We build autonomous mobile robots for warehouses. The robot drives under a rack, raises it clear of the floor and carries it to a packing station. We need a jacking lift module that our fitters bolt onto the robot's deck, about 300 a year. It works indoors, dry, in carton dust. The robot's hood keeps hands out of the moving gap.

The rack must stay up at any height if power fails, and through an emergency stop along the driving axis. After running onto an end stop, the module must back off under its own power. The robot has one servo channel for the lift and two 24 V inputs for end switches; a broken switch wire must read as an end of travel. The drive electronics stay in the robot. Our technicians grease the module on site with hand tools.

| Need | Target or limit |
|---|---|
| Payload | 300 kg, centre of mass 500 mm above the load face |
| Emergency stop | 0.3 g with full payload |
| Lift | at least 50 mm, in 8 s or less |
| Servo channel | 48 V, 400 W motor |
| Plan size, without the robot's own plugs | within a 320 mm circle |
| Height above the deck, lowered | 165 mm at most |
| Reach below the deck | 95 mm at most, through openings of 40 mm or less |
| Mass | 22 kg at most |
| Rack adapter | six M8 screws on a 240 mm circle |
| Deck | flat; four M6 screws from below, on a 152 mm circle |
| Greasing interval | at least 15,000 lifts |
| Making cost | €1,800 at most |

## Design

**What the emergency stop asks**

1. The payload weighs 2.94 kN. That is easy to lift; the stop is the hard case. It pushes with 0.3 × 2.94 = 0.88 kN, 500 mm above the load face. With the lift fully up, that line lies 692 mm above the middle of the nuts, which gives 611 N m of tilt.

**Four screws that are also the legs**

2. I carry the platform on four lead screws, 152 mm apart along the driving axis and 117 mm across it.
   - A central column that stays above the deck keeps at most 165 − 50 = 115 mm of guide engaged. Its ends would see 611 / 0.115 = 5.3 kN, and it would need a guide against turning.
   - Three screws on the same 96 mm radius would level themselves, but tilt would load a screw with at least 611 / 0.166 = 3.7 kN.
   - Four take 611 / 0.152 / 2 = 2.0 kN each. With the payload's share, the front pair is pushed with 2.7 kN and the rear pair pulled with 1.3 kN.

3. There are no guide posts. Each screw takes 0.22 kN sideways, 118 mm above its nut: 26 N m, or 36 MPa at the 19.5 mm thread root. Push adds 9 MPa. C45 steel carries that easily.

4. The screws turn in the platform and climb through fixed nuts. Screws standing on the base would need the whole stroke as free height above their nuts. Hanging screws use the room below the deck instead. Their 32 mm end caps pass 36 mm deck holes.

**One motor for four corners**

5. One servo channel means one motor, so the corners are linked mechanically. The motor cannot pass a 40 mm deck opening. It therefore lies under the platform and rises with it, which keeps the gears in mesh.

6. A belt round the screws would need a tensioner, and its stretch would let some corners lag behind others. I use a central ring gear, module 2, with 76 teeth. An 18-tooth pinion drives it, and it drives a 20-tooth pinion on each screw. The screws stand 37.5° off the driving axis, which is ten of the 96 teeth of ring and pinion together, so all four mesh alike.

7. The ring is the outer race of its own ball bearing and carries only tooth forces. Its top lies 5 mm below the platform's rim, so the rack never touches it.

**Threads that hold the rack**

8. Ball screws would waste less torque, but they run back without power and cost more. Tr25 × 5 has a lead angle of 4.05° and holds as long as friction stays above 0.07. The motor's brake is a second hold.

9. The motor turns at 3,000 rpm through a bought 30:1 right-angle gearbox. The speed is 3,000/60/30 × 18/20 × 5 = 7.5 mm/s.

10. With worn grease (friction 0.19) the threads are 26% efficient. The gearbox's rated 25 N m then lifts 25 × 20/18 × 0.95 × 2π × 0.26 / 0.005 m = 8.6 kN. Payload and rising parts need about 3.1 kN. The drive pinion's teeth see 25 / 0.018 = 1.39 kN, about 170 MPa at the root, so the gears are hardened 42CrMo4.

11. The nuts are phosphor bronze. Each carries 0.77 kN on about 1,340 mm² of thread: 0.6 MPa at 6.4 m/min, mild for greased bronze.

**Keeping the corners level**

12. Each screw pinion has three keyways. As 20 teeth do not divide by three, each keyway shifts the mesh by a third of a tooth, or 0.08 mm of height. The corners are set within 0.04 mm either way. If one diagonal pair still carried everything, each of its screws would take 1.5 kN, less than in the stop.

13. Each screw runs in one sealed double-row bearing, 3204-2RS, which takes push, pull and tilt without setting. Push goes into a solid shoulder in the housing; only pull reaches the circlip. The 2.7 kN compares with a static rating of about 12 kN.

**Platform and base**

14. The platform is 6061-T6, 290 × 40 mm, with a 15 mm floor under the gears. Steel would add more than 5 kg and break the mass limit.

15. The base is 12 mm S355 lying flat on the deck, so push passes straight through it. Under pull, each rear nut bends it about the deck screw between them with 1.3 kN × 58 mm, about 60 MPa over a 60 mm width less the M6 hole. If the one deck screw between those nuts took both pulls, it would see 2.5 kN, or 125 MPa. A full-speed overrun onto the lower stop is worse: an estimated 40 N m at the screws pulls each nut up with 5.1 kN in fresh grease (friction 0.10, 40% efficient). Over the same 58 mm that gives about 230 MPa against a yield of 355. A 6 mm plate in S235 would save 1.6 kg, but it would see about 230 of its 235 MPa in the emergency stop, and the overrun's 910 MPa would bend it for good.

**Stops, switches and the moving cable**

16. The working stroke is 60 mm, 10 more than asked, for the gap under the rack. Soft stops lie 6 mm below it and 8 mm above. Upward, four caps with rubber washers meet the nuts. Downward, two posts with polyurethane buffers meet the base.

17. Two inductive switches read one post. The lower is normally closed and opens when the post arrives; the upper is normally open and opens when the post leaves. A broken wire looks the same as an end of travel.

18. Power and encoder cables hang in an upright loop between gearbox and one screw, inside the platform's outline. With 100 mm between the plates, the 7 mm power cable is laid at a 43 mm radius. Both cables must be rated for moving bends of 5 diameters.

**Making 300 a year**

The cost aim rules out casting patterns, so everything starts as bar, plate or sheet.
- Platform: turned, milled, anodised. Housings: turned, drilled, anodised.
- Base plate: laser cut, drilled, tapped, its four nut seats bored in one set-up so that no nut has to float; powder coated with the seats masked.
- Cover: laser-cut DC01, powder coated. Socket plate: laser-cut and bent S235, zinc plated.
- Screws: C45, turned, bearing seats ground. Nuts: turned bronze.
- Gears: turned, hobbed, hardened, ground. The ring has a reduced upper body where the hob runs out.
- Inner ring of the ball bearing: turned, drilled, hardened, ground. Its filling plug stays soft.
- Caps, posts and washers: turned free-cutting steel, blackened.
- Bought: motor with brake and encoder, gearbox, spindle bearings, circlips, balls, seal, buffers, switches, keys, pins, fasteners, cable clips, and a ready-made harness.

**Assembly and service**

1. Fit nuts, socket plate, switches and sockets to the base. Run the greased screws in to a height gauge and fit their caps.
2. Bolt housings with bearings, posts, gearbox and motor under the platform.
3. Lower this head; cones on the screws lead into the bearings. Plug in the motor. Close the upper cable clip, driving its screw through a 12 mm hole in the base.
4. Fill the ball ring, pin its plug and bolt it in.
5. Turn each screw up to its collar, choose the pinion's best keyway and clamp it. Use thread locker on all screws.
6. Grease, fit the cover and test under load.

For service, four screws free the cover over the teeth, the ball ring has a grease port, and the threads are greased by brush, or through the nuts once these have wipers.

**Check against the brief**

- Payload: met, 8.6 kN available against 3.1 kN.
- Emergency stop: to be tested. The base plate sees only about 60 MPa, but thread play lets the rack sway.
- Lift: met, 60 mm; 50 mm takes 6.7 s plus ramps, for which the 8 s allowed leave 1.3.
- Servo channel: met, one 48 V, 400 W motor.
- Plan: met, 290 mm of 320.
- Height above deck: met, 12 + 100 + 40 = 152 mm of 165.
- Below deck: met, 79 mm on the lower stop and an estimated 83 with its buffers squeezed, of 95 allowed, through 36 mm holes, of 40 allowed.
- Mass: to be weighed. The model is estimated at 20.3 kg, which leaves 1.7 for wipers and safety nuts.
- Adapter and deck screws: met, six M8 on 240 mm and four M6 on 152 mm.
- Power failure: met, by thread friction (0.10 in fresh grease, 0.07 needed) and brake.
- Broken switch wire: met, as both switches open at their end of travel.
- Backing off a stop: to be tested. Peak torque at the screws is 1.27 × 30 × 0.9 × 20/18 × 0.95 = 36 N m; freeing the lower buffers after a full-speed overrun needs an estimated 34. That margin is thin, though the base plate stays below yield. How far softer buffers would widen it has to be worked out before release.
- Greasing: to be tested; 20,000 lifts planned.
- Carton dust: missed. The threads lie open to it, and nothing backs up a worn nut.
- Cost: not costed. One motor, plain threads and cut stock serve it, but all pieces, with wipers and safety nuts, must be priced against the €1,800 first.

One weak spot I can't accept: the threads are open to dust, without wipers, and there is no safety nut behind the bronze. The four nuts wear alike, and worn through they would drop the rack. Before release each needs a wiper, a grease port, as the wiper would strip brushed-on grease, and a safety nut that catches the screw; the model below has none of these, and their room below the bearing housings has to be worked out.

A smaller one stays open too: on the lower stop the encoder cable bends to an estimated 4.9 diameters, just under its rating of 5. It needs a wider loop, or a cable rated for tighter bends, before release.

design.py (build123d, millimetres) builds the pieces and their assembly, and ends with product, the parts list, where each made piece names the folder of its shop programs. Its other words: bodies: what moves as one, the first standing still; joins: how the copies of a body hold; joints: a tree, each at 0 in the pose drawn; flexible: thin and springy; stops: copies that meet at the end of a range; couples: gears, screws, belts and cables; cables: drawn only; order: each copy with the way it comes from, and how far; show: about six seconds of the product at work; stands: false if it is held, hung or bolted down; mounted: what a wall, door or bench holds; part_of: the larger machine; carries: the load of its use; yearly: how many are made in a year; spec: the ratings, loads, sizes and flows of such a product; lead: screwed in along its way; drives: what moves each axis; tools: tool points with their payload; unit: two parts of one bought reducer or screw. Part 1 of 2:

FILE: design.py
"""Four-screw jacking lift module for an under-ride warehouse robot.

A servo motor and a right-angle gearbox hang under the platform. Their pinion turns the toothed outer ring of a
slewing bearing, which turns four lead screws. The screws climb in bronze nuts on the base plate and carry the platform.
"""

import math

from build123d import *


# ---- Gears
MODULE, PRESSURE_ANGLE, BACKLASH, HOB_TIP = 2, 20, 0.08, 0.7
RING_TEETH, SCREW_TEETH, DRIVE_TEETH = 76, 20, 18
GEARBOX_RATIO, MOTOR_RPM = 30, 3000
SCREW_R = MODULE * (RING_TEETH + SCREW_TEETH) / 2
DRIVE_Y = MODULE * (RING_TEETH + DRIVE_TEETH) / 2
SCREW_ANGLE = 37.5  # ten of the 96 teeth: four equal screws mesh with their keyways alike
STATION_ANGLES = (180 + SCREW_ANGLE, -SCREW_ANGLE, SCREW_ANGLE, 180 - SCREW_ANGLE)
RING_TURN = 36.5

# ---- Threads and clearances
PITCH = {3: 0.5, 4: 0.7, 5: 0.8, 6: 1, 8: 1.25}
CLEAR = {3: 3.4, 4: 4.5, 5: 5.5, 6: 6.6}
COUNTERBORE = {4: 8, 5: 10.5, 6: 11}
COUNTERSINK = 2.24  # ISO 10642 head, in diameters
EDGE = 0.5  # lead-in chamfer
SLIP = 0.04  # off a spigot's diameter

# ---- Base plate
BASE_L, BASE_W, BASE_T, BASE_CORNER = 220, 186, 12, 20
BASE_TOP = 85
BASE_OPENING = 50
CHASSIS_PCD, CHASSIS_M = 152, 6  # the plate lies flat on the vehicle's deck, screwed from below; only the four screws pass the deck, in holes of 36

# ---- Lead screw and nut, ISO 2904 profile Tr25 x 5
THREAD_D, LEAD, FLANK, CREST_GAP, FLANK_PLAY = 25, 5, 30, 0.25, 0.1
THREAD_ROOT = THREAD_D - LEAD - 2 * CREST_GAP
NUT_BORE, NUT_ROOT = THREAD_D - LEAD, THREAD_D + 2 * CREST_GAP
GROOVE_FLOOR = LEAD / 2 + FLANK_PLAY - (LEAD / 2 + 2 * CREST_GAP) * math.tan(math.radians(FLANK / 2))
NUT_FLANGE_D, NUT_FLANGE_T, NUT_HUB_D, NUT_H = 60, 12, 34, 28
NUT_PCD, NUT_M = 47, 6
NUT_SINK = 7  # depth of the counterbores: the screws end inside the base plate, clear of the deck
NUT_SPIGOT_D = NUT_HUB_D - SLIP  # turned with the thread; the plate's four seats are bored in one set-up
CAP_D, CAP_T = 32, 5  # with its rubber washer
CAP_BUFFER_T, TONGUE_H, SLOT_DEPTH = 2, 2.5, 3  # the cap's tongue lies in a slot across the screw's end
THREAD_L, RELIEF_D, RELIEF_L = 141, 19, 8
COLLAR_D, JOURNAL_D, SEAT_D = 27, 20, 15
JOURNAL_FIT, SEAT_FIT = JOURNAL_D - 0.005, SEAT_D - 0.02  # h5 in the bearing, whose inner ring the pinion clamps; f6 in the pinion
END_M, END_TAP = 6, 17  # both ends of the lead screw
KEY_B, KEY_L, KEY_T1, KEY_T2 = 5, 25, 3, 2.3  # DIN 6885 A 5 x 5
KEYWAY_B = KEY_B - 0.03  # P9 in the shafts
TONGUE_B = KEY_B - 2 * SLIP

# ---- Platform
PLATFORM_D, PLATFORM_T, BORE = 290, 40, 60
TOP = 225
UNDER = TOP - PLATFORM_T
LOAD_PCD, LOAD_M = 240, 8
RECESS_DEPTH, RECESS_R, RECESS_SIDE_R, LOBE_R, DRIVE_LOBE_R = 5, 103, 97, 36, 35
LOBE_BLEND, SIDE_BLEND = 12, 5
FLOOR_T, REGISTER_DEPTH = 15, 2
WELL_R, WELL_LOBE_R, WELL_DRIVE_R, WELL_BLEND = 84, 32, 27, 5  # room for the gears
COVER_T, COVER_GAP, COVER_OPENING = 2, 0.5, 148
COVER_SCREW_X, COVER_SCREW_Y, COVER_M = 41, 89, 4
LOAD_TAP, COVER_TAP = 16, 10  # thread depths
LOAD_MOUTH = LOAD_M + 2 * EDGE
FLOOR = UNDER + FLOOR_T
LEDGE = TOP - RECESS_DEPTH

# ---- Bearing housing
HOUSING_D, HOUSING_H = 62, 30
SPIGOT_D, SPIGOT_H, HOUSING_WAIST = 42, 10, 36
HOUSING_PCD, HOUSING_M, HOUSING_TAP, HOUSING_GRIP = 54, 4, 12, 10
BEARING_OD, BEARING_B, BEARING_SPLIT, BEARING_Z = 47, 20.6, 29, 161  # 3204-2RS: it takes push, pull and tilt, and needs no setting
BEARING_SEAT = BEARING_OD - 0.02  # N7 in aluminium
BEARING_TOP = BEARING_Z + BEARING_B
CIRCLIP_T, CIRCLIP_GROOVE, CIRCLIP_SLOT = 1.75, 49.5, 1.85  # DIN 472, 47
CIRCLIP_B, CIRCLIP_LUG, CIRCLIP_HOLE, CIRCLIP_GAP = 4.4, 6.4, 2.5, 7.3

# ---- Pinions
FACE_W, PINION_LIFT = 14, 1
HUB_H = FLOOR + PINION_LIFT - BEARING_TOP  # the hub reaches down to the bearing's inner ring
SCREW_KEYWAYS = 3  # each stands a third of a tooth further on, so a corner is levelled in steps of 0.08
DRIVE_HUB_D, DRIVE_HUB_H = 26, 11
WASHER_D, WASHER_T, WASHER_PILOT, NIP = 22, 4, 1.5, 0.5  # shafts end NIP short, so that the washer clamps the pinion
WASHER_PILOT_D = SEAT_D - 2 * SLIP
PINION_TOP = FLOOR + PINION_LIFT + FACE_W

# ---- Heights on the lead screw, from its lower end
COLLAR_Z, COLLAR_TOP = THREAD_L + RELIEF_L, BEARING_Z - CAP_T
SEAT_Z = BEARING_TOP - NIP - CAP_T
JOURNAL_TOP = SEAT_Z - (JOURNAL_D - SEAT_D) / 2  # a cone leads from the seat to the journal
SCREW_L = PINION_TOP - WASHER_PILOT - NIP - CAP_T
KEY_Z = (SEAT_Z + SCREW_L) / 2

# ---- Slewing ring, from the inner ring's underside
SLEW_Z = FLOOR - REGISTER_DEPTH
INNER_D, INNER_H, INNER_PCD, INNER_M = 104, 18, 76, 6
RING_BORE, RING_D, RING_TOP, RING_PCD, RING_M = 106, 144, 22, 130, 6
RING_BOTTOM, RING_FACE, RING_TAP = 3, 13, 7
BALL_D, BALL_N, BALL_PCD, RACE_Z = 8, 40, 105, 10
RACE_R, RACE_OFFSET = 0.52 * BALL_D, 0.1  # two arcs: the balls bear at 45 degrees and clear the groove's floor, where the grease comes in
PLUG_D, PLUG_FROM, PLUG_TO = 10, 30.5, 51.5
PLUG_ANGLE = 300  # the drive pinion loads the ring at 160 degrees in lifting and at 20 in lowering
PLUG_RACE_R = RACE_R + 0.1  # the ring's soft zone is relieved, so that no ball bears on it
PIN_D, DOWEL_SUNK = 5, 1.5
PIN_L, PIN_SUNK, PIN_DRILL = 12, 0.5, 9  # the plug's pin goes in from below, and the platform shuts it in
DOWEL_L, DOWEL_ROOM = 24, 8  # it clocks the ring in a blind hole of the platform
PLUG_FIT, DOWEL_HOLE = PLUG_D - 0.02, PIN_D + 0.2
GREASE_M, LIP_D = 4, 100
GREASE_TAP, GREASE_Z, GREASE_WAY = 6, 10, 2.5
LIP_GROOVE_D, LIP_Z, LIP_T, LIP_SQUEEZE = 109, 19, 1.5, 0.3

# ---- Motor and gearbox: 60 frame, 50 pilot, four M5 on 70, 14 shaft
FRAME, PILOT_D, PILOT_H, FLANGE_PCD, FLANGE_M, SHAFT_D = 60, 50, 3, 70, 5, 14
AXIS_DROP, MOTOR_REAR = 36, -131
MOTOR_L, MOTOR_FLANGE_T, MOTOR_SHAFT_L, REAR_COVER_L = 133, 8, 30, 16
RELIEF_AT, RELIEF_R = 19.5, 4.5
REAR_SCREW_R, REAR_SCREW_ANGLE, REAR_M = 30.5, 32, 3
OUTLET_X, OUTLET_W, OUTLET_FOOT = 40, 26, 30
JACK_L, JACK_W, JACK_H, JACK_SPREAD, POWER_JACK_Z, ENCODER_JACK_Z = 20, 16, 5, 9, 82, 106  # the motor's two sockets
NOSE_L, NOSE_W, NOSE_H, NOSE_KEY, NOSE_AT = 11, 12, 4, 3, -2.5
MOTOR_PLUG_T, GLAND_L, JACK_SCREW_AT, JACK_M, JACK_TAP = 11, 5, 6.5, 3, 6
MOTOR_ROOM, ROTOR_D, STATOR_Z, STATOR_L, BRAKE_Z, BRAKE_L = 52, 28, 18, 58, 80, 22
MOTOR_BEARING_D, MOTOR_BEARING_B, MOTOR_BEARING_Z = 28, 8, (3, 106)
ADAPTER_L = 32
GEARBOX_GRIP, GEARBOX_TAP, OUTPUT_M, SHOULDER_D, SHOULDER_H, DRIVE_KEY_L = 8, 14, 5, 17, 5, 20
MOTOR_FACE = MOTOR_REAR + MOTOR_L
MOTOR_Z = UNDER - AXIS_DROP
DRIVE_SHAFT_L = PINION_TOP - NIP - UNDER
DRIVE_KEY_Z = (SHOULDER_H + DRIVE_SHAFT_L) / 2
MOTOR_KEY_Z = DRIVE_KEY_L / 2 + 2 - MOTOR_SHAFT_L
DRIVE_BORE = SHAFT_D + 0.02  # 14 F7 on the gearbox's shaft

# ---- Travel: it works between the home switch, on which it stands, and STROKE; both hard stops are soft
STROKE = 60
POST_D, POST_L, POST_X, POST_Y, POST_M, POST_TAP = 25, 82, 64, 14, 6, 14  # two posts under the platform
BUFFER_H, BUFFER_STUD = 12, 12
POST_END = UNDER - POST_L
UP = BASE_TOP - BASE_T - CAP_T
DOWN = POST_END - BUFFER_H - BASE_TOP

# ---- Socket plate between the right screws: two switches that read the right post, and two sockets
SHEET_T, BEND_R, SHEET_CORNER, SMALL_M, SMALL_TAP = 4, 4, 3, 5, 10
FOOT_L, FOOT_HOLE_X, FOOT_HOLE_Y = 28, 20, 15
PANEL_W, PANEL_H, PANEL_STEP_Y, PANEL_STEP_H = 56, 89, -2, 69  # the top clip goes in over the step
SWITCH_D, SWITCH_L, SWITCH_PLUG_L, SWITCH_NUT_T, SWITCH_HOLE = 12, 55, 10, 6, 12.5
SWITCH_GAP = 1.5  # set by the nuts
# A switch changes as the post's end passes 3 above its axis: 9 before the lower stop, and 5 before the upper
HOME_Z, LIMIT_Z = POST_END, POST_END + STROKE
SOCKET_Y, POWER_SOCKET_Z, ENCODER_SOCKET_Z = 13, 138, 110
SIGNAL_M, POWER_M, SOCKET_THREAD, SOCKET_TAIL, SOCKET_PITCH, SOCKET_NUT_T = 16, 20, 10, 24, 1.5, 3

# ---- Motor harness: an upright loop between the gearbox and the rear right screw, from a clip under the platform to one on the base plate
POWER_CABLE, ENCODER_CABLE = 7, 6.5  # high-flex, for a moving bend radius of 5 diameters
CLIP_D, CLIP_W, CLIP_T, CLIP_LINER, CLIP_HOLE_X, CLIP_END = 13, 12, 1, 1.5, 14, 20  # it pinches the pair by 0.5
TOP_CLIP_X, TOP_CLIP_Y, BASE_CLIP_X, BASE_CLIP_Y = 40, 22, 38, 40
DRIVER_HOLE = 12  # in the base plate, under the top clip's screw
CLIP_R = CLIP_D / 2 + CLIP_LINER + CLIP_T
LOOP_Y = 81  # where the loop's legs end
CROSS_Y, CROSS_Z, CROSS_SPREAD = -20, 164, 9  # beside the motor the power cable climbs past the encoder cable

UPRIGHT = (Align.CENTER, Align.CENTER, Align.MIN)
HANGING = (Align.CENTER, Align.CENTER, Align.MAX)


def polar(r, angle):
    return r * math.cos(math.radians(angle)), r * math.sin(math.radians(angle))


def circle_of(pcd, count, start=0, at=(0, 0)):
    return [(at[0] + x, at[1] + y) for x, y in (polar(pcd / 2, start + 360 * k / count) for k in range(count))]


STATIONS = [polar(SCREW_R, a) for a in STATION_ANGLES]
LOAD_HOLES = circle_of(LOAD_PCD, 6)
INNER_HOLES = circle_of(INNER_PCD, 6, 30)
RING_HOLES = circle_of(RING_PCD, 6)
DOWEL_AT, GREASE_AT, PIN_AT = [polar(INNER_PCD / 2, a) for a in (180, 0, PLUG_ANGLE)]
COVER_HOLES = [(i * COVER_SCREW_X, j * COVER_SCREW_Y) for i in (-1, 1) for j in (-1, 1)]
FLANGE_HOLES = circle_of(FLANGE_PCD, 4, 45)
GEARBOX_HOLES = circle_of(FLANGE_PCD, 4, 45, (0, DRIVE_Y))
REAR_HOLES = circle_of(2 * REAR_SCREW_R, 4, REAR_SCREW_ANGLE)
HOUSING_HOLES = [p for at in STATIONS for p in circle_of(HOUSING_PCD, 4, 45, at)]
NUT_HOLES = [p for at in STATIONS for p in circle_of(NUT_PCD, 4, 45, at)]
CHASSIS_HOLES = circle_of(CHASSIS_PCD, 4)
POSTS = [(POST_X, -POST_Y), (-POST_X, POST_Y)]
PANEL_HOLES = [(BASE_L / 2 - FOOT_HOLE_X, j * FOOT_HOLE_Y) for j in (-1, 1)]
TOP_CLIP_HOLE, BASE_CLIP_HOLE = (TOP_CLIP_X + CLIP_HOLE_X, TOP_CLIP_Y), (BASE_CLIP_X - CLIP_HOLE_X, BASE_CLIP_Y)


def meshing_turn(angle, teeth):
    """The turn of a pinion that stands at this angle round the ring gear."""
    return (angle + 180 - (180 - RING_TEETH * (angle - RING_TURN)) / teeth) % (360 / teeth)


SCREW_TURN = meshing_turn(SCREW_ANGLE, SCREW_TEETH)
DRIVE_TURN = meshing_turn(90, DRIVE_TEETH)
# Height at which the nut's groove crosses its x axis. As made, each thread starts where it may, and the pinions' keyways take that up; all four alike
NUT_PHASE = (CAP_T - BASE_TOP + LEAD / 2 - LEAD * SCREW_TURN / 360) % LEAD


# ---- Sketches and features that several pieces share

def half_section(points):
    """A face in the XZ plane through (radius, height) points, to be revolved."""
    with BuildSketch(Plane.XZ) as section:
        with BuildLine():
            Polyline(*points, close=True)
        make_face()
    return section.sketch


def tip_diameter(teeth):
    return MODULE * (teeth + 2)


def gear_outline(teeth):
    """Involute spur teeth with the root that the hob's rounded tip leaves; one tooth lies on +x."""
    alpha, step, pitch_r, tip_r = math.radians(PRESSURE_ANGLE), 360 / teeth, MODULE * teeth / 2, tip_diameter(teeth) / 2
    depth = 1.25 * MODULE - HOB_TIP
    shift = (math.pi * MODULE / 2 + BACKLASH) / 2 - depth * math.tan(alpha) - HOB_TIP / math.cos(alpha)

    def on_root(lean):
        x, y = depth / math.tan(lean) + HOB_TIP * math.cos(lean), pitch_r - depth - HOB_TIP * math.sin(lean)
        return math.hypot(x, y), step / 2 - math.degrees(math.atan2(x, y) - (depth / math.tan(lean) - shift) / pitch_r)

    def on_flank(r):
        lean = math.acos(min(pitch_r * math.cos(alpha) / r, 1))
        return r, math.degrees((math.pi * MODULE / 2 - BACKLASH) / (2 * pitch_r) + math.tan(alpha) - alpha - math.tan(lean) + lean)

    root = [on_root(math.radians(lean)) for lean in (90, 55, 35, 25, PRESSURE_ANGLE)]
    flank = [on_flank(root[-1][0] + (tip_r - root[-1][0]) * k / 5) for k in range(1, 6)]
    (root_r, foot), (_, land) = root[0], flank[-1]
    with BuildSketch() as outline:
        with BuildLine():
            for middle in (k * step for k in range(teeth)):
                for side in (-1, 1):
                    Spline(*[polar(r, middle + side * half) for r, half in root + flank])
                ThreePointArc(*[polar(tip_r, middle + side * land) for side in (-1, 0, 1)])
                ThreePointArc(*[polar(root_r, middle + a) for a in (foot, step / 2, step - foot)])
        make_face()
    return outline.sketch


def thread_groove(floor_r, mouth_r, first, turns):
    """The turns of the trapezoidal groove; the first crosses +x at height first."""
    mouth = GROOVE_FLOOR + 2 * abs(mouth_r - floor_r) * math.tan(math.radians(FLANK / 2))
    section = half_section([(floor_r, -GROOVE_FLOOR / 2), (mouth_r, -mouth / 2), (mouth_r, mouth / 2), (floor_r, GROOVE_FLOOR / 2)])
    turn = Solid.sweep(section.face(), Wire([Edge.make_helix(LEAD, LEAD, floor_r)]), is_frenet=True)
    return [Pos(0, 0, first + k * LEAD) * turn for k in range(turns)]


def drill_depth(m, thread):
    """A blind tapped hole is drilled three pitches deeper than its thread."""
    return thread + 3 * PITCH[m]


def tapped_hole(m, thread):
    """A blind thread down from z = 0, with its core hole and drill point."""
    core, depth = (m - PITCH[m]) / 2, drill_depth(m, thread)
    with BuildPart() as hole:
        revolve(half_section([(0, 0), (m / 2, 0), (m / 2, -thread), (core, -thread), (core, -depth), (0, -depth - core * math.tan(math.radians(20)))]), Axis.Z)
    return hole.part


def rims(part, z, *diameters):
    """The circular edges of these diameters at height z."""
    return [e for e in part.edges().filter_by(GeomType.CIRCLE) if abs(e.arc_center.Z - z) < 1e-4 and any(abs(2 * e.radius - d) < 1e-3 for d in diameters)]


def inside_corners(sketch, within):
    """The corners where a lobe meets the middle circle."""
    return [v for v in sketch.vertices() if any(abs(math.hypot(v.X, v.Y) - r) < 1e-3 for r in within) and abs(v.Y) > 1]


def recess_outline(gap=0):
    """The lobed recess for the cover, drawn smaller by gap."""
    reach = 2 * RECESS_R
    with BuildSketch() as outline:
        Circle(RECESS_R - gap)
        for side in (-1, 1):
            Polygon((0, 0), polar(side * reach, -SCREW_ANGLE), polar(side * reach, SCREW_ANGLE), align=None, mode=Mode.SUBTRACT)
        Circle(RECESS_SIDE_R - gap)
        with Locations(*STATIONS):
            Circle(LOBE_R - gap)
        with Locations((0, DRIVE_Y)):
            Circle(DRIVE_LOBE_R - gap)
        fillet(inside_corners(outline, [RECESS_SIDE_R - gap]), SIDE_BLEND + gap)
        fillet(inside_corners(outline, [RECESS_R - gap]), LOBE_BLEND + gap)
    return outline.sketch


def well_outline():
    """The room for the ring gear and the five pinions."""
    with BuildSketch() as outline:
        Circle(WELL_R)
        with Locations(*STATIONS):
            Circle(WELL_LOBE_R)
        with Locations((0, DRIVE_Y)):
            Circle(WELL_DRIVE_R)
        fillet(inside_corners(outline, [WELL_R]), WELL_BLEND)
    return outline.sketch


def race_groove(side):
    """The slewing ring's pointed groove: side is 1 in the outer ring and -1 in the inner."""
    with BuildPart() as groove:
        with BuildSketch(Plane.YZ):
            for j, mode in ((1, Mode.ADD), (-1, Mode.INTERSECT)):
                with Locations(Pos(BALL_PCD / 2 - side * RACE_OFFSET, RACE_Z + j * RACE_OFFSET) * Rot(0, 0, 90 * j)):
                    Circle(RACE_R, mode=mode)
        revolve(axis=Axis.Z)
    return groove.part


def shaft_keyway(diameter, z, length):
    """A closed DIN 6885 keyway on the +x side of a shaft."""
    with BuildPart() as way:
        with BuildSketch(Plane.YZ.offset(diameter / 2 - KEY_T1)):
            with Locations((0, z)):
                SlotOverall(length, KEYWAY_B, rotation=90)
        extrude(amount=KEY_B)
    return way.part


# ---- Made pieces

def make_platform():
    """Origin: the middle of the underside."""
    ledge, register = PLATFORM_T - RECESS_DEPTH, FLOOR_T - REGISTER_DEPTH
    recess, well = recess_outline(), well_outline()
    load_hole, cover_hole, small_hole = tapped_hole(LOAD_M, LOAD_TAP), tapped_hole(COVER_M, COVER_TAP), tapped_hole(SMALL_M, SMALL_TAP)
    with BuildPart() as platform:
        Cylinder(PLATFORM_D / 2, PLATFORM_T, align=UPRIGHT)
        chamfer(platform.edges().filter_by(GeomType.CIRCLE), EDGE)
        extrude(Pos(0, 0, PLATFORM_T) * recess, -RECESS_DEPTH, dir=(0, 0, 1), mode=Mode.SUBTRACT)
        extrude(Pos(0, 0, ledge) * well, FLOOR_T - ledge, dir=(0, 0, 1), mode=Mode.SUBTRACT)
        with Locations((0, 0, FLOOR_T)):
            CounterBoreHole(BORE / 2, INNER_D / 2, REGISTER_DEPTH)
            with Locations(*STATIONS):
                Hole(SPIGOT_D / 2)
            with Locations((0, DRIVE_Y)):
                Hole(PILOT_D / 2)
            with Locations(*HOUSING_HOLES):
                CounterBoreHole(CLEAR[HOUSING_M] / 2, COUNTERBORE[HOUSING_M] / 2, FLOOR_T - HOUSING_GRIP)
            with Locations(*POSTS):
                CounterBoreHole(CLEAR[POST_M] / 2, COUNTERBORE[POST_M] / 2, POST_M)
        # The two outer counterbores of the gearbox's screws make the ears of the drive lobe
        with Locations(*[(x, y, PLATFORM_T) for x, y in GEARBOX_HOLES]):
            CounterBoreHole(CLEAR[FLANGE_M] / 2, COUNTERBORE[FLANGE_M] / 2, PLATFORM_T - GEARBOX_GRIP)
        with Locations((0, 0, register)):
            with Locations(*INNER_HOLES):
                Hole(INNER_M / 2)
            with Locations(DOWEL_AT):
                Hole(DOWEL_HOLE / 2, DOWEL_ROOM)
        chamfer(rims(platform, 0, BORE, SPIGOT_D, PILOT_D) + rims(platform, FLOOR_T, INNER_D) + rims(platform, register, BORE), EDGE)
        with Locations(*[(x, y, PLATFORM_T) for x, y in LOAD_HOLES]):
            add(load_hole, mode=Mode.SUBTRACT)
        chamfer(rims(platform, PLATFORM_T, LOAD_M), (LOAD_MOUTH - LOAD_M) / 2)
        with Locations(*[(x, y, ledge) for x, y in COVER_HOLES]):
            add(cover_hole, mode=Mode.SUBTRACT)
        with Locations(TOP_CLIP_HOLE):
            add(small_hole, rotation=(180, 0, 0), mode=Mode.SUBTRACT)
    return platform.part


def make_cover():
    outline = recess_outline(COVER_GAP)
    with BuildPart() as cover:
        with BuildSketch():
            add(outline)
            Circle(COVER_OPENING / 2, mode=Mode.SUBTRACT)
            with Locations(*COVER_HOLES):
                Circle(CLEAR[COVER_M] / 2, mode=Mode.SUBTRACT)
        extrude(amount=COVER_T)
    return cover.part


def base_outline():
    """The plate with its middle opening and the hole for a driver."""
    with BuildSketch() as outline:
        RectangleRounded(BASE_L, BASE_W, BASE_CORNER)
        Circle(BASE_OPENING / 2, mode=Mode.SUBTRACT)
        with Locations(TOP_CLIP_HOLE):
            Circle(DRIVER_HOLE / 2, mode=Mode.SUBTRACT)
    return outline.sketch


def make_base_plate():
    """Origin: the middle of the underside."""
    outline = base_outline()
    with BuildPart() as plate:
        extrude(outline, BASE_T, dir=(0, 0, 1))
        with Locations((0, 0, BASE_T)):
            for holes, d in ((STATIONS, NUT_HUB_D), (NUT_HOLES, NUT_M), (CHASSIS_HOLES, CHASSIS_M), ([*PANEL_HOLES, BASE_CLIP_HOLE], SMALL_M)):
                with Locations(*holes):
                    Hole(d / 2)
        chamfer(rims(plate, BASE_T, NUT_HUB_D), EDGE)
    return plate.part


def make_lead_screw():
    """Origin: the lower end, where the cap sits."""
    run_in = (THREAD_D - RELIEF_D) / 2
    section = half_section([
        (0, 0), (RELIEF_D / 2, 0), (THREAD_D / 2, run_in), (THREAD_D / 2, THREAD_L - run_in), (RELIEF_D / 2, THREAD_L),
        (RELIEF_D / 2, COLLAR_Z), (COLLAR_D / 2 - EDGE, COLLAR_Z), (COLLAR_D / 2, COLLAR_Z + EDGE), (COLLAR_D / 2, COLLAR_TOP - EDGE), (COLLAR_D / 2 - EDGE, COLLAR_TOP),
        (JOURNAL_FIT / 2, COLLAR_TOP), (JOURNAL_FIT / 2, JOURNAL_TOP),
        (SEAT_FIT / 2, SEAT_Z), (SEAT_FIT / 2, SCREW_L - EDGE), (SEAT_FIT / 2 - EDGE, SCREW_L), (0, SCREW_L)])
    groove = thread_groove(THREAD_ROOT / 2, THREAD_D / 2 + EDGE, -LEAD, THREAD_L // LEAD + 2)
    end_hole, keyway = tapped_hole(END_M, END_TAP), shaft_keyway(SEAT_D, KEY_Z, KEY_L)
    with BuildPart() as screw:
        revolve(section, Axis.Z)
        Box(KEY_B, 2 * THREAD_D, SLOT_DEPTH, align=UPRIGHT, mode=Mode.SUBTRACT)
        for turn in groove:
            add(turn, mode=Mode.SUBTRACT, clean=False)
        add(keyway, mode=Mode.SUBTRACT)
        add(end_hole, rotation=(180, 0, 0), mode=Mode.SUBTRACT)
        with Locations((0, 0, SCREW_L)):
            add(end_hole, mode=Mode.SUBTRACT)
    return screw.part


def make_lead_nut():
    """Origin: the flange's seat on the base plate."""
    groove = thread_groove(NUT_ROOT / 2, NUT_BORE / 2 - EDGE, NUT_PHASE - 4 * LEAD, (NUT_H + BASE_T) // LEAD + 4)
    with BuildPart() as nut:
        Cylinder(NUT_FLANGE_D / 2, NUT_FLANGE_T, align=UPRIGHT)
        Cylinder(NUT_HUB_D / 2, NUT_H, align=UPRIGHT)
        Cylinder(NUT_SPIGOT_D / 2, BASE_T, align=HANGING)
        Hole(NUT_BORE / 2)
        chamfer(rims(nut, NUT_H, NUT_HUB_D) + rims(nut, NUT_FLANGE_T, NUT_FLANGE_D) + rims(nut, 0, NUT_FLANGE_D) + rims(nut, -BASE_T, NUT_SPIGOT_D), EDGE)
        chamfer(rims(nut, NUT_H, NUT_BORE) + rims(nut, -BASE_T, NUT_BORE), 2 * EDGE)
        with Locations(*[(x, y, NUT_FLANGE_T) for x, y in circle_of(NUT_PCD, 4, 45)]):
            CounterBoreHole(CLEAR[NUT_M] / 2, COUNTERBORE[NUT_M] / 2, NUT_SINK)
        for turn in groove:
            add(turn, mode=Mode.SUBTRACT, clean=False)
    return nut.part


def countersunk_disc(d, t, m, pilot_d=0, pilot_h=0):
    """Origin: its bearing face, from which the pilot hangs."""
    with BuildPart() as disc:
        Cylinder(d / 2, t, align=UPRIGHT)
        chamfer(disc.edges().filter_by(GeomType.CIRCLE), EDGE)
        if pilot_h:
            Cylinder(pilot_d / 2, pilot_h, align=HANGING)
            chamfer(rims(disc, -pilot_h, pilot_d), EDGE)
        with Locations((0, 0, t)):
            CounterSinkHole(CLEAR[m] / 2, COUNTERSINK * m / 2, counter_sink_angle=90)
    return disc.part


def make_end_cap():
    """The pilot carries the rubber washer and ends in a tongue, so that a nut's drag never reaches the cap's screw."""
    disc = countersunk_disc(CAP_D, CAP_T - CAP_BUFFER_T, END_M, RELIEF_D, CAP_BUFFER_T + TONGUE_H)
    with BuildPart() as cap:
        add(disc)
        with Locations(*[(i * (TONGUE_B + CAP_D) / 2, 0, -CAP_BUFFER_T) for i in (-1, 1)]):
            Box(CAP_D, CAP_D, TONGUE_H, align=HANGING, mode=Mode.SUBTRACT)
    return cap.part


def make_spindle_washer():
    return countersunk_disc(WASHER_D, WASHER_T, END_M, WASHER_PILOT_D, WASHER_PILOT)


def make_pinion_washer():
    return countersunk_disc(WASHER_D, WASHER_T, OUTPUT_M)


def make_bearing_housing():
    """Origin: the shoulder that bears on the platform. The 3204 goes in from below, between a shoulder and a circlip."""
    hole = tapped_hole(HOUSING_M, HOUSING_TAP)
    with BuildPart() as housing:
        Cylinder(HOUSING_D / 2, HOUSING_H, align=HANGING)
        Cylinder((SPIGOT_D - SLIP) / 2, SPIGOT_H, align=UPRIGHT)
        Hole(HOUSING_WAIST / 2)
        with Locations((0, 0, BEARING_TOP - UNDER)):
            Cylinder(BEARING_SEAT / 2, HOUSING_H, align=HANGING, mode=Mode.SUBTRACT)
        with Locations((0, 0, BEARING_Z - UNDER)):
            Cylinder(CIRCLIP_GROOVE / 2, CIRCLIP_SLOT, align=HANGING, mode=Mode.SUBTRACT)
        chamfer(rims(housing, -HOUSING_H, HOUSING_D, BEARING_SEAT) + rims(housing, SPIGOT_H, SPIGOT_D - SLIP, HOUSING_WAIST), EDGE)
        with Locations(*circle_of(HOUSING_PCD, 4, 45)):
            add(hole, mode=Mode.SUBTRACT)
    return housing.part


def make_stop_post():
    """Origin: its lower end, which takes the buffer. Both ends are faced square, so that the switches' gap stays alike along it."""
    hole = tapped_hole(POST_M, POST_TAP)
    with BuildPart() as post:
        Cylinder(POST_D / 2, POST_L, align=UPRIGHT)
        chamfer(post.edges().filter_by(GeomType.CIRCLE), EDGE)
        add(hole, rotation=(180, 0, 0), mode=Mode.SUBTRACT)
        with Locations((0, 0, POST_L)):
            add(hole, mode=Mode.SUBTRACT)
    return post.part


def pinion(teeth, bore, hub_d, hub_h, keyways):
    """Origin: under the teeth, where the hub begins. Keyways to DIN 6885."""
    outline = gear_outline(teeth)
    with BuildPart() as wheel:
        extrude(outline, FACE_W, dir=(0, 0, 1))
        Cylinder(hub_d / 2, hub_h, align=HANGING)
        Hole(bore / 2)
        chamfer(rims(wheel, -hub_h, bore, hub_d) + rims(wheel, FACE_W, bore), EDGE)
        with PolarLocations(0, keyways):
            Box(bore / 2 + KEY_T2, KEY_B + SLIP, 4 * FACE_W, align=(Align.MIN, Align.CENTER, Align.CENTER), mode=Mode.SUBTRACT)
    return wheel.part


def make_screw_pinion():
    return pinion(SCREW_TEETH, SEAT_D, COLLAR_D, HUB_H, SCREW_KEYWAYS)


def make_drive_pinion():
    return pinion(DRIVE_TEETH, DRIVE_BORE, DRIVE_HUB_D, DRIVE_HUB_H, 1)


def make_ring_gear():
    """The slewing bearing's outer ring. Origin: level with the inner ring's underside."""
    outline, hole, groove = gear_outline(RING_TEETH), tapped_hole(RING_M, RING_TAP), race_groove(1)
    with BuildPart() as ring:
        extrude(Pos(0, 0, RING_BOTTOM) * outline, RING_FACE, dir=(0, 0, 1))
        with Locations((0, 0, RING_BOTTOM)):
            Cylinder(RING_D / 2, RING_TOP - RING_BOTTOM, align=UPRIGHT)
        Hole(RING_BORE / 2)
        chamfer(rims(ring, RING_TOP, RING_D, RING_BORE) + rims(ring, RING_BOTTOM, RING_BORE), EDGE)
        add(groove, mode=Mode.SUBTRACT)
        with Locations((0, 0, LIP_Z)):
            Cylinder(LIP_GROOVE_D / 2, LIP_T, align=UPRIGHT, mode=Mode.SUBTRACT)
        with Locations(*[(x, y, RING_TOP) for x, y in RING_HOLES]):
            add(hole, mode=Mode.SUBTRACT)
    return ring.part


def make_inner_ring():
    """The slewing bearing's fixed ring, with its dowel toward -x, the grease way toward +x and the filling hole at the unloaded front."""
    port, groove = tapped_hole(GREASE_M, GREASE_TAP), race_groove(-1)
    with BuildPart() as ring:
        Cylinder((INNER_D - SLIP) / 2, INNER_H, align=UPRIGHT)
        Hole(BORE / 2)
        chamfer(ring.edges().filter_by(GeomType.CIRCLE), EDGE)
        add(groove, mode=Mode.SUBTRACT)
        with Locations((0, 0, INNER_H)):
            with Locations(*INNER_HOLES):
                CounterBoreHole(CLEAR[INNER_M] / 2, COUNTERBORE[INNER_M] / 2, INNER_M)
            with Locations(DOWEL_AT):
                Hole(PIN_D / 2)
            with Locations(GREASE_AT):
                add(port, mode=Mode.SUBTRACT)
        with Locations(Pos(0, 0, RACE_Z) * Rot(0, 0, PLUG_ANGLE)):
            Cylinder(PLUG_D / 2, INNER_D, rotation=(0, 90, 0), align=UPRIGHT, mode=Mode.SUBTRACT)
        with Locations(PIN_AT):
            Cylinder(PIN_D / 2, PIN_DRILL, align=UPRIGHT, mode=Mode.SUBTRACT)
        with Locations((GREASE_AT[0], 0, GREASE_Z)):
            Cylinder(GREASE_WAY / 2, INNER_D, rotation=(0, 90, 0), align=UPRIGHT, mode=Mode.SUBTRACT)
    return ring.part


def make_filling_plug():
    """Origin: the centre of the ball circle. Its end carries its share of the raceway."""
    with BuildPart() as plug:
        with BuildSketch(Plane.YZ.offset(PLUG_FROM)):
            Circle(PLUG_FIT / 2)
        extrude(amount=PLUG_TO - PLUG_FROM)
        chamfer(plug.faces().sort_by(Axis.X)[0].edges(), EDGE)
        Torus(BALL_PCD / 2, PLUG_RACE_R, rotation=(0, 0, 90), mode=Mode.SUBTRACT)
        with Locations((INNER_PCD / 2, 0, 0)):
            Hole(PIN_D / 2)
    return plug.part


def socket_plate_blank():
    """As cut and bent. Its heel lies at the origin, its foot with two screw holes toward -x."""
    with BuildSketch(Plane.XZ) as section:
        with BuildLine():
            Polyline((0, 0), (0, PANEL_H), (-SHEET_T, PANEL_H), (-SHEET_T, SHEET_T), (-FOOT_L, SHEET_T), (-FOOT_L, 0), close=True)
        make_face()
        fillet(section.vertices().sort_by_distance((-SHEET_T, SHEET_T, 0))[0], BEND_R)
        fillet(section.vertices().sort_by_distance((0, 0, 0))[0], BEND_R + SHEET_T)
    with BuildPart() as plate:
        extrude(section.sketch, PANEL_W / 2, both=True)
        with Locations((0, PANEL_STEP_Y, PANEL_STEP_H)):
            Box(2 * SHEET_T, PANEL_W, PANEL_H, align=(Align.MAX, Align.MIN, Align.MIN), mode=Mode.SUBTRACT)
        fillet(plate.edges().filter_by(Axis.X).filter_by_position(Axis.Z, PANEL_STEP_H, PANEL_H) + plate.edges().filter_by(Axis.Z).group_by(Axis.X)[0], SHEET_CORNER)
        with Locations(*[(-FOOT_HOLE_X, j * FOOT_HOLE_Y) for j in (-1, 1)]):
            Hole(CLEAR[SMALL_M] / 2)
        with BuildSketch(Plane.YZ):
            for y, z, d in ((SOCKET_Y, POWER_SOCKET_Z, POWER_M + 0.3), (SOCKET_Y, ENCODER_SOCKET_Z, SIGNAL_M + 0.3), (-POST_Y, LIMIT_Z, SWITCH_HOLE)):
                with Locations((y, z - BASE_TOP)):
                    Circle(d / 2)
        extrude(amount=-SHEET_T, mode=Mode.SUBTRACT)
    return plate.part


def make_socket_plate():
    """The home switch's hole lies near the bend, and is drilled after bending."""
    blank = socket_plate_blank()
    with BuildPart() as plate:
        add(blank)
        with BuildSketch(Plane.YZ):
            with Locations((-POST_Y, HOME_Z - BASE_TOP)):
                Circle(SWITCH_HOLE / 2)
        extrude(amount=-SHEET_T, mode=Mode.SUBTRACT)
    return plate.part


# ---- Servo motor. Origin: its mounting face; z runs back to the encoder, its two sockets lie on +x

JACKS = [Plane(origin=(FRAME / 2 + JACK_H, y, z), x_dir=(0, 0, 1), z_dir=(1, 0, 0)) for y, z in ((-JACK_SPREAD, POWER_JACK_Z), (JACK_SPREAD, ENCODER_JACK_Z))]


def plug_nose(play=0):
    """One corner is cut off, as its key."""
    with BuildSketch() as nose:
        with Locations((NOSE_AT, 0)):
            Rectangle(NOSE_L + 2 * play, NOSE_W + 2 * play)
        chamfer(nose.vertices().sort_by_distance((-JACK_L, JACK_W, 0))[0], NOSE_KEY)
    return nose.sketch


def motor_outline():
    with BuildSketch() as outline:
        Rectangle(FRAME, FRAME)
        with GridLocations(2 * RELIEF_AT + FRAME, 2 * RELIEF_AT + FRAME, 2, 2):
            RectangleRounded(FRAME, FRAME, RELIEF_R, mode=Mode.SUBTRACT)
        chamfer([v for v in outline.vertices() if max(abs(v.X), abs(v.Y)) > FRAME / 2 - 0.1], 1)
    return outline.sketch


def make_motor_housing():
    outline, length, hole = motor_outline(), MOTOR_L - REAR_COVER_L, tapped_hole(REAR_M, 8)
    recess, jack_hole = plug_nose(2 * SLIP), tapped_hole(JACK_M, JACK_TAP)
    with BuildPart() as housing:
        extrude(outline, length)
        chamfer(housing.faces().sort_by(Axis.Z)[-1].edges(), 0.3)
        with BuildSketch():
            RectangleRounded(FRAME, FRAME, 4)
        extrude(amount=MOTOR_FLANGE_T)
        Cylinder((PILOT_D - SLIP) / 2, PILOT_H, align=HANGING)
        for jack in JACKS:
            with BuildSketch(jack):
                RectangleRounded(JACK_L, JACK_W, 1)
            extrude(amount=-JACK_H)
            extrude(jack * recess, -NOSE_H - EDGE, dir=(1, 0, 0), mode=Mode.SUBTRACT)
            with Locations(jack.location * Pos(JACK_SCREW_AT, 0)):
                add(jack_hole, mode=Mode.SUBTRACT)
        with Locations(*FLANGE_HOLES):
            Hole(CLEAR[FLANGE_M] / 2)
        Hole(SHAFT_D / 2 + 1)
        with Locations((0, 0, STATOR_Z - 4)):
            Cylinder(MOTOR_ROOM / 2, BRAKE_Z + BRAKE_L - STATOR_Z + 4, align=UPRIGHT, mode=Mode.SUBTRACT)
        with Locations(*[(0, 0, z) for z in MOTOR_BEARING_Z]):
            Cylinder(MOTOR_BEARING_D / 2, MOTOR_BEARING_B, align=UPRIGHT, mode=Mode.SUBTRACT)
        with Locations(*[(x, y, length) for x, y in REAR_HOLES]):
            add(hole, mode=Mode.SUBTRACT)
    return housing.part


def make_encoder_cover():
    """Origin: its joint with the motor housing."""
    outline = motor_outline()
    with BuildPart() as cover:
        with BuildSketch():
            add(outline)
            Polygon((FRAME / 2, -OUTLET_FOOT / 2), (OUTLET_X, -OUTLET_W / 2), (OUTLET_X, OUTLET_W / 2), (FRAME / 2, OUTLET_FOOT / 2), align=None)
        extrude(amount=REAR_COVER_L)
        fillet(cover.edges().filter_by(Axis.Z).group_by(Axis.X)[-1], 2)
        chamfer(cover.faces().sort_by(Axis.Z)[-1].edges(), EDGE)
        Cylinder(MOTOR_ROOM / 2 - 2, REAR_COVER_L - 2, align=UPRIGHT, mode=Mode.SUBTRACT)
        with BuildSketch(Plane.XY.offset(REAR_COVER_L)):
            with PolarLocations(REAR_SCREW_R + 3, 4, REAR_SCREW_ANGLE):
                SlotCenterToCenter(6, 6.4)
        extrude(amount=-REAR_M, mode=Mode.SUBTRACT)
        with Locations(*REAR_HOLES):
            Hole(CLEAR[REAR_M] / 2)
    return cover.part


def make_motor_plug():
    """A flat angled plug. Origin: its seat on the motor's socket; the cable leaves its gland toward -x."""
    nose = plug_nose()
    with BuildPart() as plug:
        with BuildSketch():
            RectangleRounded(JACK_L, JACK_W, 1)
        extrude(amount=MOTOR_PLUG_T)
        extrude(nose, -NOSE_H, dir=(0, 0, 1))
        chamfer(plug.faces().sort_by(Axis.Z)[0].edges(), EDGE)
        with BuildSketch(Plane.YZ.offset(-JACK_L / 2)):
            with Locations((0, MOTOR_PLUG_T / 2)):
                Circle(MOTOR_PLUG_T / 2 - EDGE)
        extrude(amount=-GLAND_L)
        with Locations((JACK_SCREW_AT, 0)):
            Hole(CLEAR[JACK_M] / 2)
    return plug.part


def tube(outside, inside, length):
    with BuildPart() as ring:
        Cylinder(outside / 2, length, align=UPRIGHT)
        Hole(inside / 2)
    return ring.part


def make_motor_stator():
    return tube(MOTOR_ROOM, ROTOR_D + 1, STATOR_L)


def make_motor_brake():
    return tube(MOTOR_ROOM, SHAFT_D + 0.5, BRAKE_L)


def make_motor_bearing():
    return tube(MOTOR_BEARING_D, SHAFT_D + SLIP, MOTOR_BEARING_B)


def make_encoder_board():
    """Origin: the motor housing's rear face, on which its three posts stand."""
    with BuildPart() as board:
        with PolarLocations(17, 3):
            Cylinder(2.5, 7, align=UPRIGHT)
        with Locations((0, 0, 7)):
            Cylinder(21, 1.6, align=UPRIGHT)
            Box(5, 4, 1.2, align=HANGING)
    return board.part


def make_motor_rotor():
    keyway = shaft_keyway(SHAFT_D, MOTOR_KEY_Z, DRIVE_KEY_L)
    with BuildPart() as rotor:
        with Locations((0, 0, -MOTOR_SHAFT_L)):
            Cylinder(SHAFT_D / 2, MOTOR_SHAFT_L + MOTOR_L - REAR_COVER_L + 4, align=UPRIGHT)
        chamfer(rotor.edges().filter_by(GeomType.CIRCLE), EDGE)
        with Locations((0, 0, STATOR_Z + 6)):
            Cylinder(ROTOR_D / 2, STATOR_L - 12, align=UPRIGHT)
        with Locations((0, 0, MOTOR_BEARING_Z[0] + MOTOR_BEARING_B + 0.05)):
            Cylinder(SHAFT_D / 2 + 0.8, STATOR_Z, align=UPRIGHT)
        add(keyway, mode=Mode.SUBTRACT)
    return rotor.part


# ---- Right-angle gearbox: a 10:1 planetary stage in the barrel, a 3:1 spiral bevel and the output's two bearings in the cube.
# Origin: its output face; the motor is toward -y

INPUT_FACE = Plane(origin=(0, MOTOR_FACE - DRIVE_Y, -AXIS_DROP), x_dir=(1, 0, 0), z_dir=(0, 1, 0))
INPUT_L = DRIVE_Y - MOTOR_FACE


def input_room():
    """For the motor's pilot, the input hub and its shaft."""
    with BuildPart() as room:
        for d, start, depth in ((PILOT_D, 0, PILOT_H + 1), (1.5 * SHAFT_D, 0, MOTOR_SHAFT_L), (2 * SHAFT_D + SLIP, 2 * PILOT_H - SLIP, MOTOR_SHAFT_L - 2 + 2 * SLIP), (SHAFT_D + SLIP, 0, INPUT_L)):
            with BuildSketch(INPUT_FACE.offset(start)):
                Circle(d / 2)
            extrude(amount=depth)
    return room.part


def make_gearbox_adapter():
    hole, room = tapped_hole(FLANGE_M, GEARBOX_TAP), input_room()
    with BuildPart() as adapter:
        with BuildSketch(INPUT_FACE):
            RectangleRounded(FRAME, FRAME, 4)
        extrude(amount=ADAPTER_L)
        add(room, mode=Mode.SUBTRACT)
        with Locations(*[INPUT_FACE.location * Pos(x, y) for x, y in FLANGE_HOLES]):
            add(hole, rotation=(180, 0, 0), mode=Mode.SUBTRACT)
    return adapter.part


def make_gearbox_case():
    hole, room = tapped_hole(FLANGE_M, GEARBOX_TAP), input_room()
    with BuildPart() as case:
        with BuildSketch():
            RectangleRounded(FRAME, FRAME, 4)
        extrude(amount=-AXIS_DROP - FRAME / 2)
        Cylinder((PILOT_D - SLIP) / 2, PILOT_H, align=UPRIGHT)
        with Locations((0, 0, -AXIS_DROP - FRAME / 2)):
            Cylinder(PILOT_D / 2, PILOT_H, align=HANGING)
        with BuildSketch(INPUT_FACE.offset(ADAPTER_L)):
            Circle(FRAME / 2 - 1)
        extrude(amount=INPUT_L - ADAPTER_L - FRAME / 2)
        add(room, mode=Mode.SUBTRACT)
        with Locations((0, 0, PILOT_H)):
            Cylinder((SHOULDER_D + SLIP) / 2, PILOT_H + AXIS_DROP + FRAME / 3, align=HANGING, mode=Mode.SUBTRACT)
        with Locations((0, 0, -8)):
            Cylinder(SHOULDER_D, 8.1, align=HANGING, mode=Mode.SUBTRACT)
        with Locations(*FLANGE_HOLES):
            add(hole, mode=Mode.SUBTRACT)
    return case.part


def make_gearbox_input():
    """The keyed hub that takes the motor's shaft. Origin: the input face, z into the gearbox."""
    with BuildPart() as hub:
        with Locations((0, 0, PILOT_H + 3)):
            Cylinder(SHAFT_D, MOTOR_SHAFT_L - 2, align=UPRIGHT)
            Cylinder(SHAFT_D / 2, INPUT_L - PILOT_H - 4 - SHOULDER_D / 2, align=UPRIGHT)
        Cylinder(DRIVE_BORE / 2, MOTOR_SHAFT_L + 1, align=UPRIGHT, mode=Mode.SUBTRACT)
        Box(SHAFT_D / 2 + KEY_T2, KEY_B + SLIP, MOTOR_SHAFT_L, align=(Align.MIN, Align.CENTER, Align.MIN), mode=Mode.SUBTRACT)
    return hub.part


def make_gearbox_output():
    hole, keyway = tapped_hole(OUTPUT_M, GEARBOX_TAP), shaft_keyway(SHAFT_D, DRIVE_KEY_Z, DRIVE_KEY_L)
    with BuildPart() as shaft:
        Cylinder(SHAFT_D / 2, DRIVE_SHAFT_L, align=UPRIGHT)
        chamfer(rims(shaft, DRIVE_SHAFT_L, SHAFT_D), EDGE)
        with Locations((0, 0, SHOULDER_H)):
            Cylinder(SHOULDER_D / 2, SHOULDER_H + AXIS_DROP + FRAME / 3 - 1, align=HANGING)
        with Locations((0, 0, -8.05)):
            Cylinder(SHOULDER_D - 0.1, 8, align=HANGING)
        add(keyway, mode=Mode.SUBTRACT)
        with Locations((0, 0, DRIVE_SHAFT_L)):
            add(hole, mode=Mode.SUBTRACT)
    return shaft.part


# ---- Bearings, buffers, seal and keys

def make_spindle_bearing_outer():
    """With its balls and seals."""
    with BuildPart() as ring:
        Cylinder(BEARING_OD / 2, BEARING_B, align=UPRIGHT)
        chamfer(ring.edges().filter_by(GeomType.CIRCLE), EDGE)
        Hole(BEARING_SPLIT / 2 + 0.05)
    return ring.part

def make_spindle_bearing_inner():
    with BuildPart() as ring:
        Cylinder(BEARING_SPLIT / 2, BEARING_B, align=UPRIGHT)
        Hole(JOURNAL_D / 2)
        chamfer(rims(ring, 0, JOURNAL_D) + rims(ring, BEARING_B, JOURNAL_D), 2 * EDGE)
    return ring.part


def make_circlip():
    """Sprung into its groove. It thins toward its lugs, which lie at -y."""
    outer = CIRCLIP_GROOVE / 2
    reach, across = outer - CIRCLIP_LUG + CIRCLIP_HOLE, CIRCLIP_GAP / 2 + CIRCLIP_HOLE
    turn = math.asin(across / reach)
    with BuildPart() as ring:
        with BuildSketch() as flat:
            Circle(outer + CIRCLIP_B)
            with Locations((0, -0.2 * CIRCLIP_B)):
                Circle(outer - 0.8 * CIRCLIP_B, mode=Mode.SUBTRACT)
            with Locations(Rot(0, 0, math.degrees(turn)) * Pos(-CIRCLIP_GAP / 4, -outer)):
                Rectangle(2 * CIRCLIP_HOLE + CIRCLIP_GAP / 2, 2 * CIRCLIP_LUG)
            mirror(about=Plane.YZ)
            Circle(outer, mode=Mode.INTERSECT)
            Rectangle(CIRCLIP_GAP, 2 * outer, align=(Align.CENTER, Align.MAX), mode=Mode.SUBTRACT)
            fillet(flat.vertices(), 0.2 * CIRCLIP_B)
            with Locations(*[(side * across, -reach * math.cos(turn)) for side in (-1, 1)]):
                Circle(CIRCLIP_HOLE / 2, mode=Mode.SUBTRACT)
        extrude(amount=CIRCLIP_T)
    return ring.part


def make_cap_buffer():
    return tube(CAP_D, RELIEF_D, CAP_BUFFER_T)


def make_stop_buffer():
    """Origin: its back, from which the stud rises."""
    with BuildPart() as buffer:
        Cylinder(POST_D / 2, BUFFER_H, align=HANGING)
        fillet(rims(buffer, -BUFFER_H, POST_D), 2 * EDGE)
        Cylinder(POST_M / 2, BUFFER_STUD, align=UPRIGHT)
        chamfer(rims(buffer, BUFFER_STUD, POST_M), EDGE)
    return buffer.part


def make_ring_seal():
    """Drawn free: its foot is squeezed by a sixth in the ring gear's groove, and its lip presses on the inner ring's top."""
    foot, bore, lip = LIP_GROOVE_D / 2, RING_BORE / 2, LIP_D / 2
    low, high, tip = LIP_Z - LIP_SQUEEZE / 2, LIP_Z + LIP_T + LIP_SQUEEZE / 2, INNER_H - LIP_SQUEEZE
    section = half_section([(foot - LIP_SQUEEZE, low), (foot - LIP_SQUEEZE, high), (bore - 0.8, high), (lip + 0.8, LIP_Z + 0.5), (lip, tip), (lip + 0.8, tip), (bore - 0.8, low)])
    with BuildPart() as seal:
        revolve(section, Axis.Z)
    return seal.part


def make_ball():
    with BuildPart() as ball:
        Sphere(BALL_D / 2)
    return ball.part


def make_grooved_pin(length):
    """Its three ridges stand at 5.25 and bite the holes; they are left off"""
    with BuildPart() as pin:
        Cylinder(PIN_D / 2, length, align=UPRIGHT)
        chamfer(pin.edges().filter_by(GeomType.CIRCLE), EDGE)
    return pin.part


def make_key(length):
    with BuildPart() as key:
        with BuildSketch():
            SlotOverall(length, KEY_B)
        extrude(amount=KEY_B)
        chamfer(key.faces().sort_by(Axis.Z)[0].edges() + key.faces().sort_by(Axis.Z)[-1].edges(), 0.3)
    return key.part


# ---- Screws and nuts

def hex_prism(across_flats, z, height):
    with BuildPart() as prism:
        with BuildSketch(Plane.XY.offset(z)):
            RegularPolygon(across_flats / 2, 6, major_radius=False)
        extrude(amount=height)
    return prism.part


def shank(m, length):
    """The points of a screw's half section from its axis round the tip."""
    return [(0, -length), (m / 2 - 0.6 * PITCH[m], -length), (m / 2, 0.6 * PITCH[m] - length)]


def socket_screw(points, key, top, depth):
    section, socket = half_section(points), hex_prism(key, top, -depth)
    with BuildPart() as screw:
        revolve(section, Axis.Z)
        add(socket, mode=Mode.SUBTRACT)
    return screw.part


def make_cap_screw(m, length):
    head, key = {3: (5.5, 2.5), 4: (7, 3), 5: (8.5, 4), 6: (10, 5)}[m]
    return socket_screw([*shank(m, length), (m / 2, 0), (head / 2, 0), (head / 2, 0.9 * m), (0.45 * head, m), (0, m)], key, m, 0.55 * m)


def make_countersunk_screw(m, length):
    head = COUNTERSINK * m
    return socket_screw([*shank(m, length), (m / 2, (m - head) / 2), (head / 2, 0), (0, 0)], m - 2, 0, 0.44 * m)


def make_button_screw(m, length):
    """ISO 7380 head: 1.9 d across, 0.55 d high."""
    dome = [(0.95, 0), (0.95, 0.08), (0.86, 0.22), (0.74, 0.35), (0.58, 0.47), (0.39, 0.55), (0, 0.55)]
    return socket_screw([*shank(m, length), (m / 2, 0), *[(r * m, z * m) for r, z in dome]], {4: 2.5, 5: 3}[m], 0.55 * m, 0.33 * m)


def make_set_screw(m, length):
    return socket_screw([*shank(m, length), (m / 2, 0), (0, 0)], m / 2, 0, m / 2)


def make_nut(m, across_flats, height):
    blank = hex_prism(across_flats, 0, height)
    with BuildPart() as nut:
        add(blank)
        Hole(m / 2)
    return nut.part


# ---- Electric parts

def make_limit_switch():
    """Origin: the sensing face. The far end is a keyed M12 A plug."""
    with BuildPart() as switch:
        Cylinder(SWITCH_D / 2, SWITCH_L, align=HANGING)
        chamfer(switch.edges().filter_by(GeomType.CIRCLE), EDGE)
        with BuildSketch(Plane.XY.offset(-SWITCH_L)):
            Circle(4.25)
            with Locations((0, 4.25)):
                Rectangle(0.9, 1.2, mode=Mode.SUBTRACT)
            with PolarLocations(2.5, 4, 45):
                Circle(0.5, mode=Mode.SUBTRACT)
        extrude(amount=SWITCH_PLUG_L, mode=Mode.SUBTRACT)
    return switch.part


def make_socket(m, flange, nose, height, room, pins):
    """A keyed panel socket with its backshell, fitted from behind. Origin: the flange's seat; the plug comes from +z."""
    with BuildPart() as socket:
        Cylinder(m / 2 - 1, SOCKET_TAIL, align=HANGING)
        chamfer(socket.faces().sort_by(Axis.Z)[0].edges(), 2)
        Cylinder(flange / 2, SOCKET_NUT_T, align=HANGING)
        Cylinder(m / 2, SOCKET_THREAD, align=UPRIGHT)
        Cylinder(nose / 2, height, align=UPRIGHT)
        with BuildSketch(Plane.XY.offset(height)):
            Circle(room / 2)
            Circle(0.35 * room, mode=Mode.SUBTRACT)
            with Locations((0, 0.35 * room)):
                Rectangle(0.9, 0.7)
            with PolarLocations(0.23 * room, pins, 180 / pins):
                Circle(0.04 * room)
        extrude(amount=-9, mode=Mode.SUBTRACT)
    return socket.part


def make_cable_clip():
    """A rubber-lined P-clip. Origin: under the loop, the screw toward +x."""
    with BuildPart() as clip:
        with BuildSketch(Plane.XZ):
            Rectangle(CLIP_END, 2 * CLIP_T, align=(Align.MIN, Align.MIN))
            with Locations((0, CLIP_R)):
                Circle(CLIP_R)
                Circle(CLIP_D / 2, mode=Mode.SUBTRACT)
        extrude(amount=CLIP_W / 2, both=True)
        fillet(clip.edges().filter_by(Axis.Z).group_by(Axis.X)[-1], 0.4 * CLIP_W)
        with Locations((CLIP_HOLE_X, 0)):
            Hole(5.3 / 2)
    return clip.part


FLIP = Rot(180, 0, 0)
TO_X = Rot(0, 90, 0)
SPINDLES = [Pos(x, y) * Rot(0, 0, SCREW_TURN) for x, y in STATIONS]
GEARBOX = Pos(0, DRIVE_Y, UNDER)
DRIVE = GEARBOX * Rot(0, 0, DRIVE_TURN)
MOTOR = Pos(0, MOTOR_FACE, MOTOR_Z) * Rot(90, 0, 0)
RING = Pos(0, 0, SLEW_Z) * Rot(0, 0, RING_TURN)
BALL_ANGLES = [360 * k / BALL_N - 180 for k in range(BALL_N)]  # from the filling hole
BASE_UNDER = BASE_TOP - BASE_T
PANEL_BACK = BASE_L / 2 - SHEET_T
HOME_SWITCH, LIMIT_SWITCH = [Pos(POST_X + POST_D / 2 + SWITCH_GAP, -POST_Y, z) * Rot(0, -90, 0) for z in (HOME_Z, LIMIT_Z)]
POWER_SOCKET, ENCODER_SOCKET = [Pos(PANEL_BACK, SOCKET_Y, z) * TO_X for z in (POWER_SOCKET_Z, ENCODER_SOCKET_Z)]
POWER_PLUG, ENCODER_PLUG = [MOTOR * jack.location for jack in JACKS]

if __name__ == "__main__":
    lead_screw, lead_nut, end_cap, cap_buffer, housing = make_lead_screw(), make_lead_nut(), make_end_cap(), make_cap_buffer(), make_bearing_housing()
    screw_pinion, washer, key, ball = make_screw_pinion(), make_spindle_washer(), make_key(KEY_L), make_ball()
    outer, inner, circlip, post, stop_buffer = make_spindle_bearing_outer(), make_spindle_bearing_inner(), make_circlip(), make_stop_post(), make_stop_buffer()
    nut_screw, ring_screw, housing_screw = make_cap_screw(NUT_M, 10), make_cap_screw(INNER_M, 25), make_cap_screw(HOUSING_M, 20)
    flange_screw, rear_screw, plug_screw = make_cap_screw(FLANGE_M, 20), make_cap_screw(REAR_M, 20), make_cap_screw(JACK_M, 16)
    cap_screw, post_screw = make_countersunk_screw(END_M, 20), make_cap_screw(POST_M, 20)
    cover_screw, bracket_screw = make_button_screw(COVER_M, 10), make_button_screw(SMALL_M, 8)
    switch, switch_nut = make_limit_switch(), make_nut(SWITCH_D, 18, SWITCH_NUT_T)
    motor_bearing, drive_key, clip, motor_plug = make_motor_bearing(), make_key(DRIVE_KEY_L), make_cable_clip(), make_motor_plug()
    assembly = Compound(children=[
        Pos(0, 0, BASE_UNDER) * make_base_plate(),  # Base plate-1
        *[Pos(x, y, BASE_TOP) * lead_nut for x, y in STATIONS],  # Lead nut
        *[Pos(x, y, BASE_TOP + NUT_FLANGE_T - NUT_SINK) * nut_screw for x, y in NUT_HOLES],  # Nut screw
        Pos(BASE_L / 2, 0, BASE_TOP) * make_socket_plate(),  # Socket plate-1
        *[Pos(x, y, BASE_TOP + SHEET_T) * bracket_screw for x, y in PANEL_HOLES],  # Bracket screw
        HOME_SWITCH * switch,  # Home switch-1
        LIMIT_SWITCH * switch,  # Limit switch-1
        *[Pos(x, -POST_Y, z) * TO_X * switch_nut for x in (BASE_L / 2, PANEL_BACK - SWITCH_NUT_T) for z in (HOME_Z, LIMIT_Z)],  # Switch nut
        POWER_SOCKET * make_socket(POWER_M, 26, 17, 22, 14, 4),  # Power socket-1
        POWER_SOCKET * Pos(0, 0, SHEET_T) * make_nut(POWER_M, 24, SOCKET_NUT_T),  # Power socket nut-1
        ENCODER_SOCKET * make_socket(SIGNAL_M, 20, SIGNAL_M, SOCKET_THREAD, 12, 8),  # Encoder socket-1
        ENCODER_SOCKET * Pos(0, 0, SHEET_T) * make_nut(SIGNAL_M, 19, SOCKET_NUT_T),  # Encoder socket nut-1
        Pos(BASE_CLIP_X, BASE_CLIP_Y, BASE_TOP) * Rot(0, 0, 180) * clip,  # Cable clip-1
        Pos(*BASE_CLIP_HOLE, BASE_TOP + 2 * CLIP_T) * make_cap_screw(SMALL_M, 6),  # Clip screw-1
        *[at * Pos(0, 0, CAP_T) * lead_screw for at in SPINDLES],  # Lead screw
        *[at * Pos(0, 0, CAP_T - CAP_BUFFER_T) * FLIP * end_cap for at in SPINDLES],  # End cap
        *[at * Pos(0, 0, CAP_T - CAP_BUFFER_T) * cap_buffer for at in SPINDLES],  # Cap buffer
        *[at * FLIP * cap_screw for at in SPINDLES],  # Cap screw
        *[at * Pos(0, 0, BEARING_Z) * inner for at in SPINDLES],  # Spindle bearing inner
        *[at * Pos(SEAT_D / 2 - KEY_T1, 0, CAP_T + KEY_Z) * TO_X * key for at in SPINDLES],  # Screw key
        *[at * Pos(0, 0, FLOOR + PINION_LIFT) * screw_pinion for at in SPINDLES],  # Screw pinion
        *[at * Pos(0, 0, PINION_TOP) * washer for at in SPINDLES],  # Spindle washer
        *[at * Pos(0, 0, PINION_TOP + WASHER_T) * cap_screw for at in SPINDLES],  # Spindle screw
        Pos(0, 0, UNDER) * make_platform(),  # Platform-1
        *[Pos(x, y, UNDER) * housing for x, y in STATIONS],  # Bearing housing
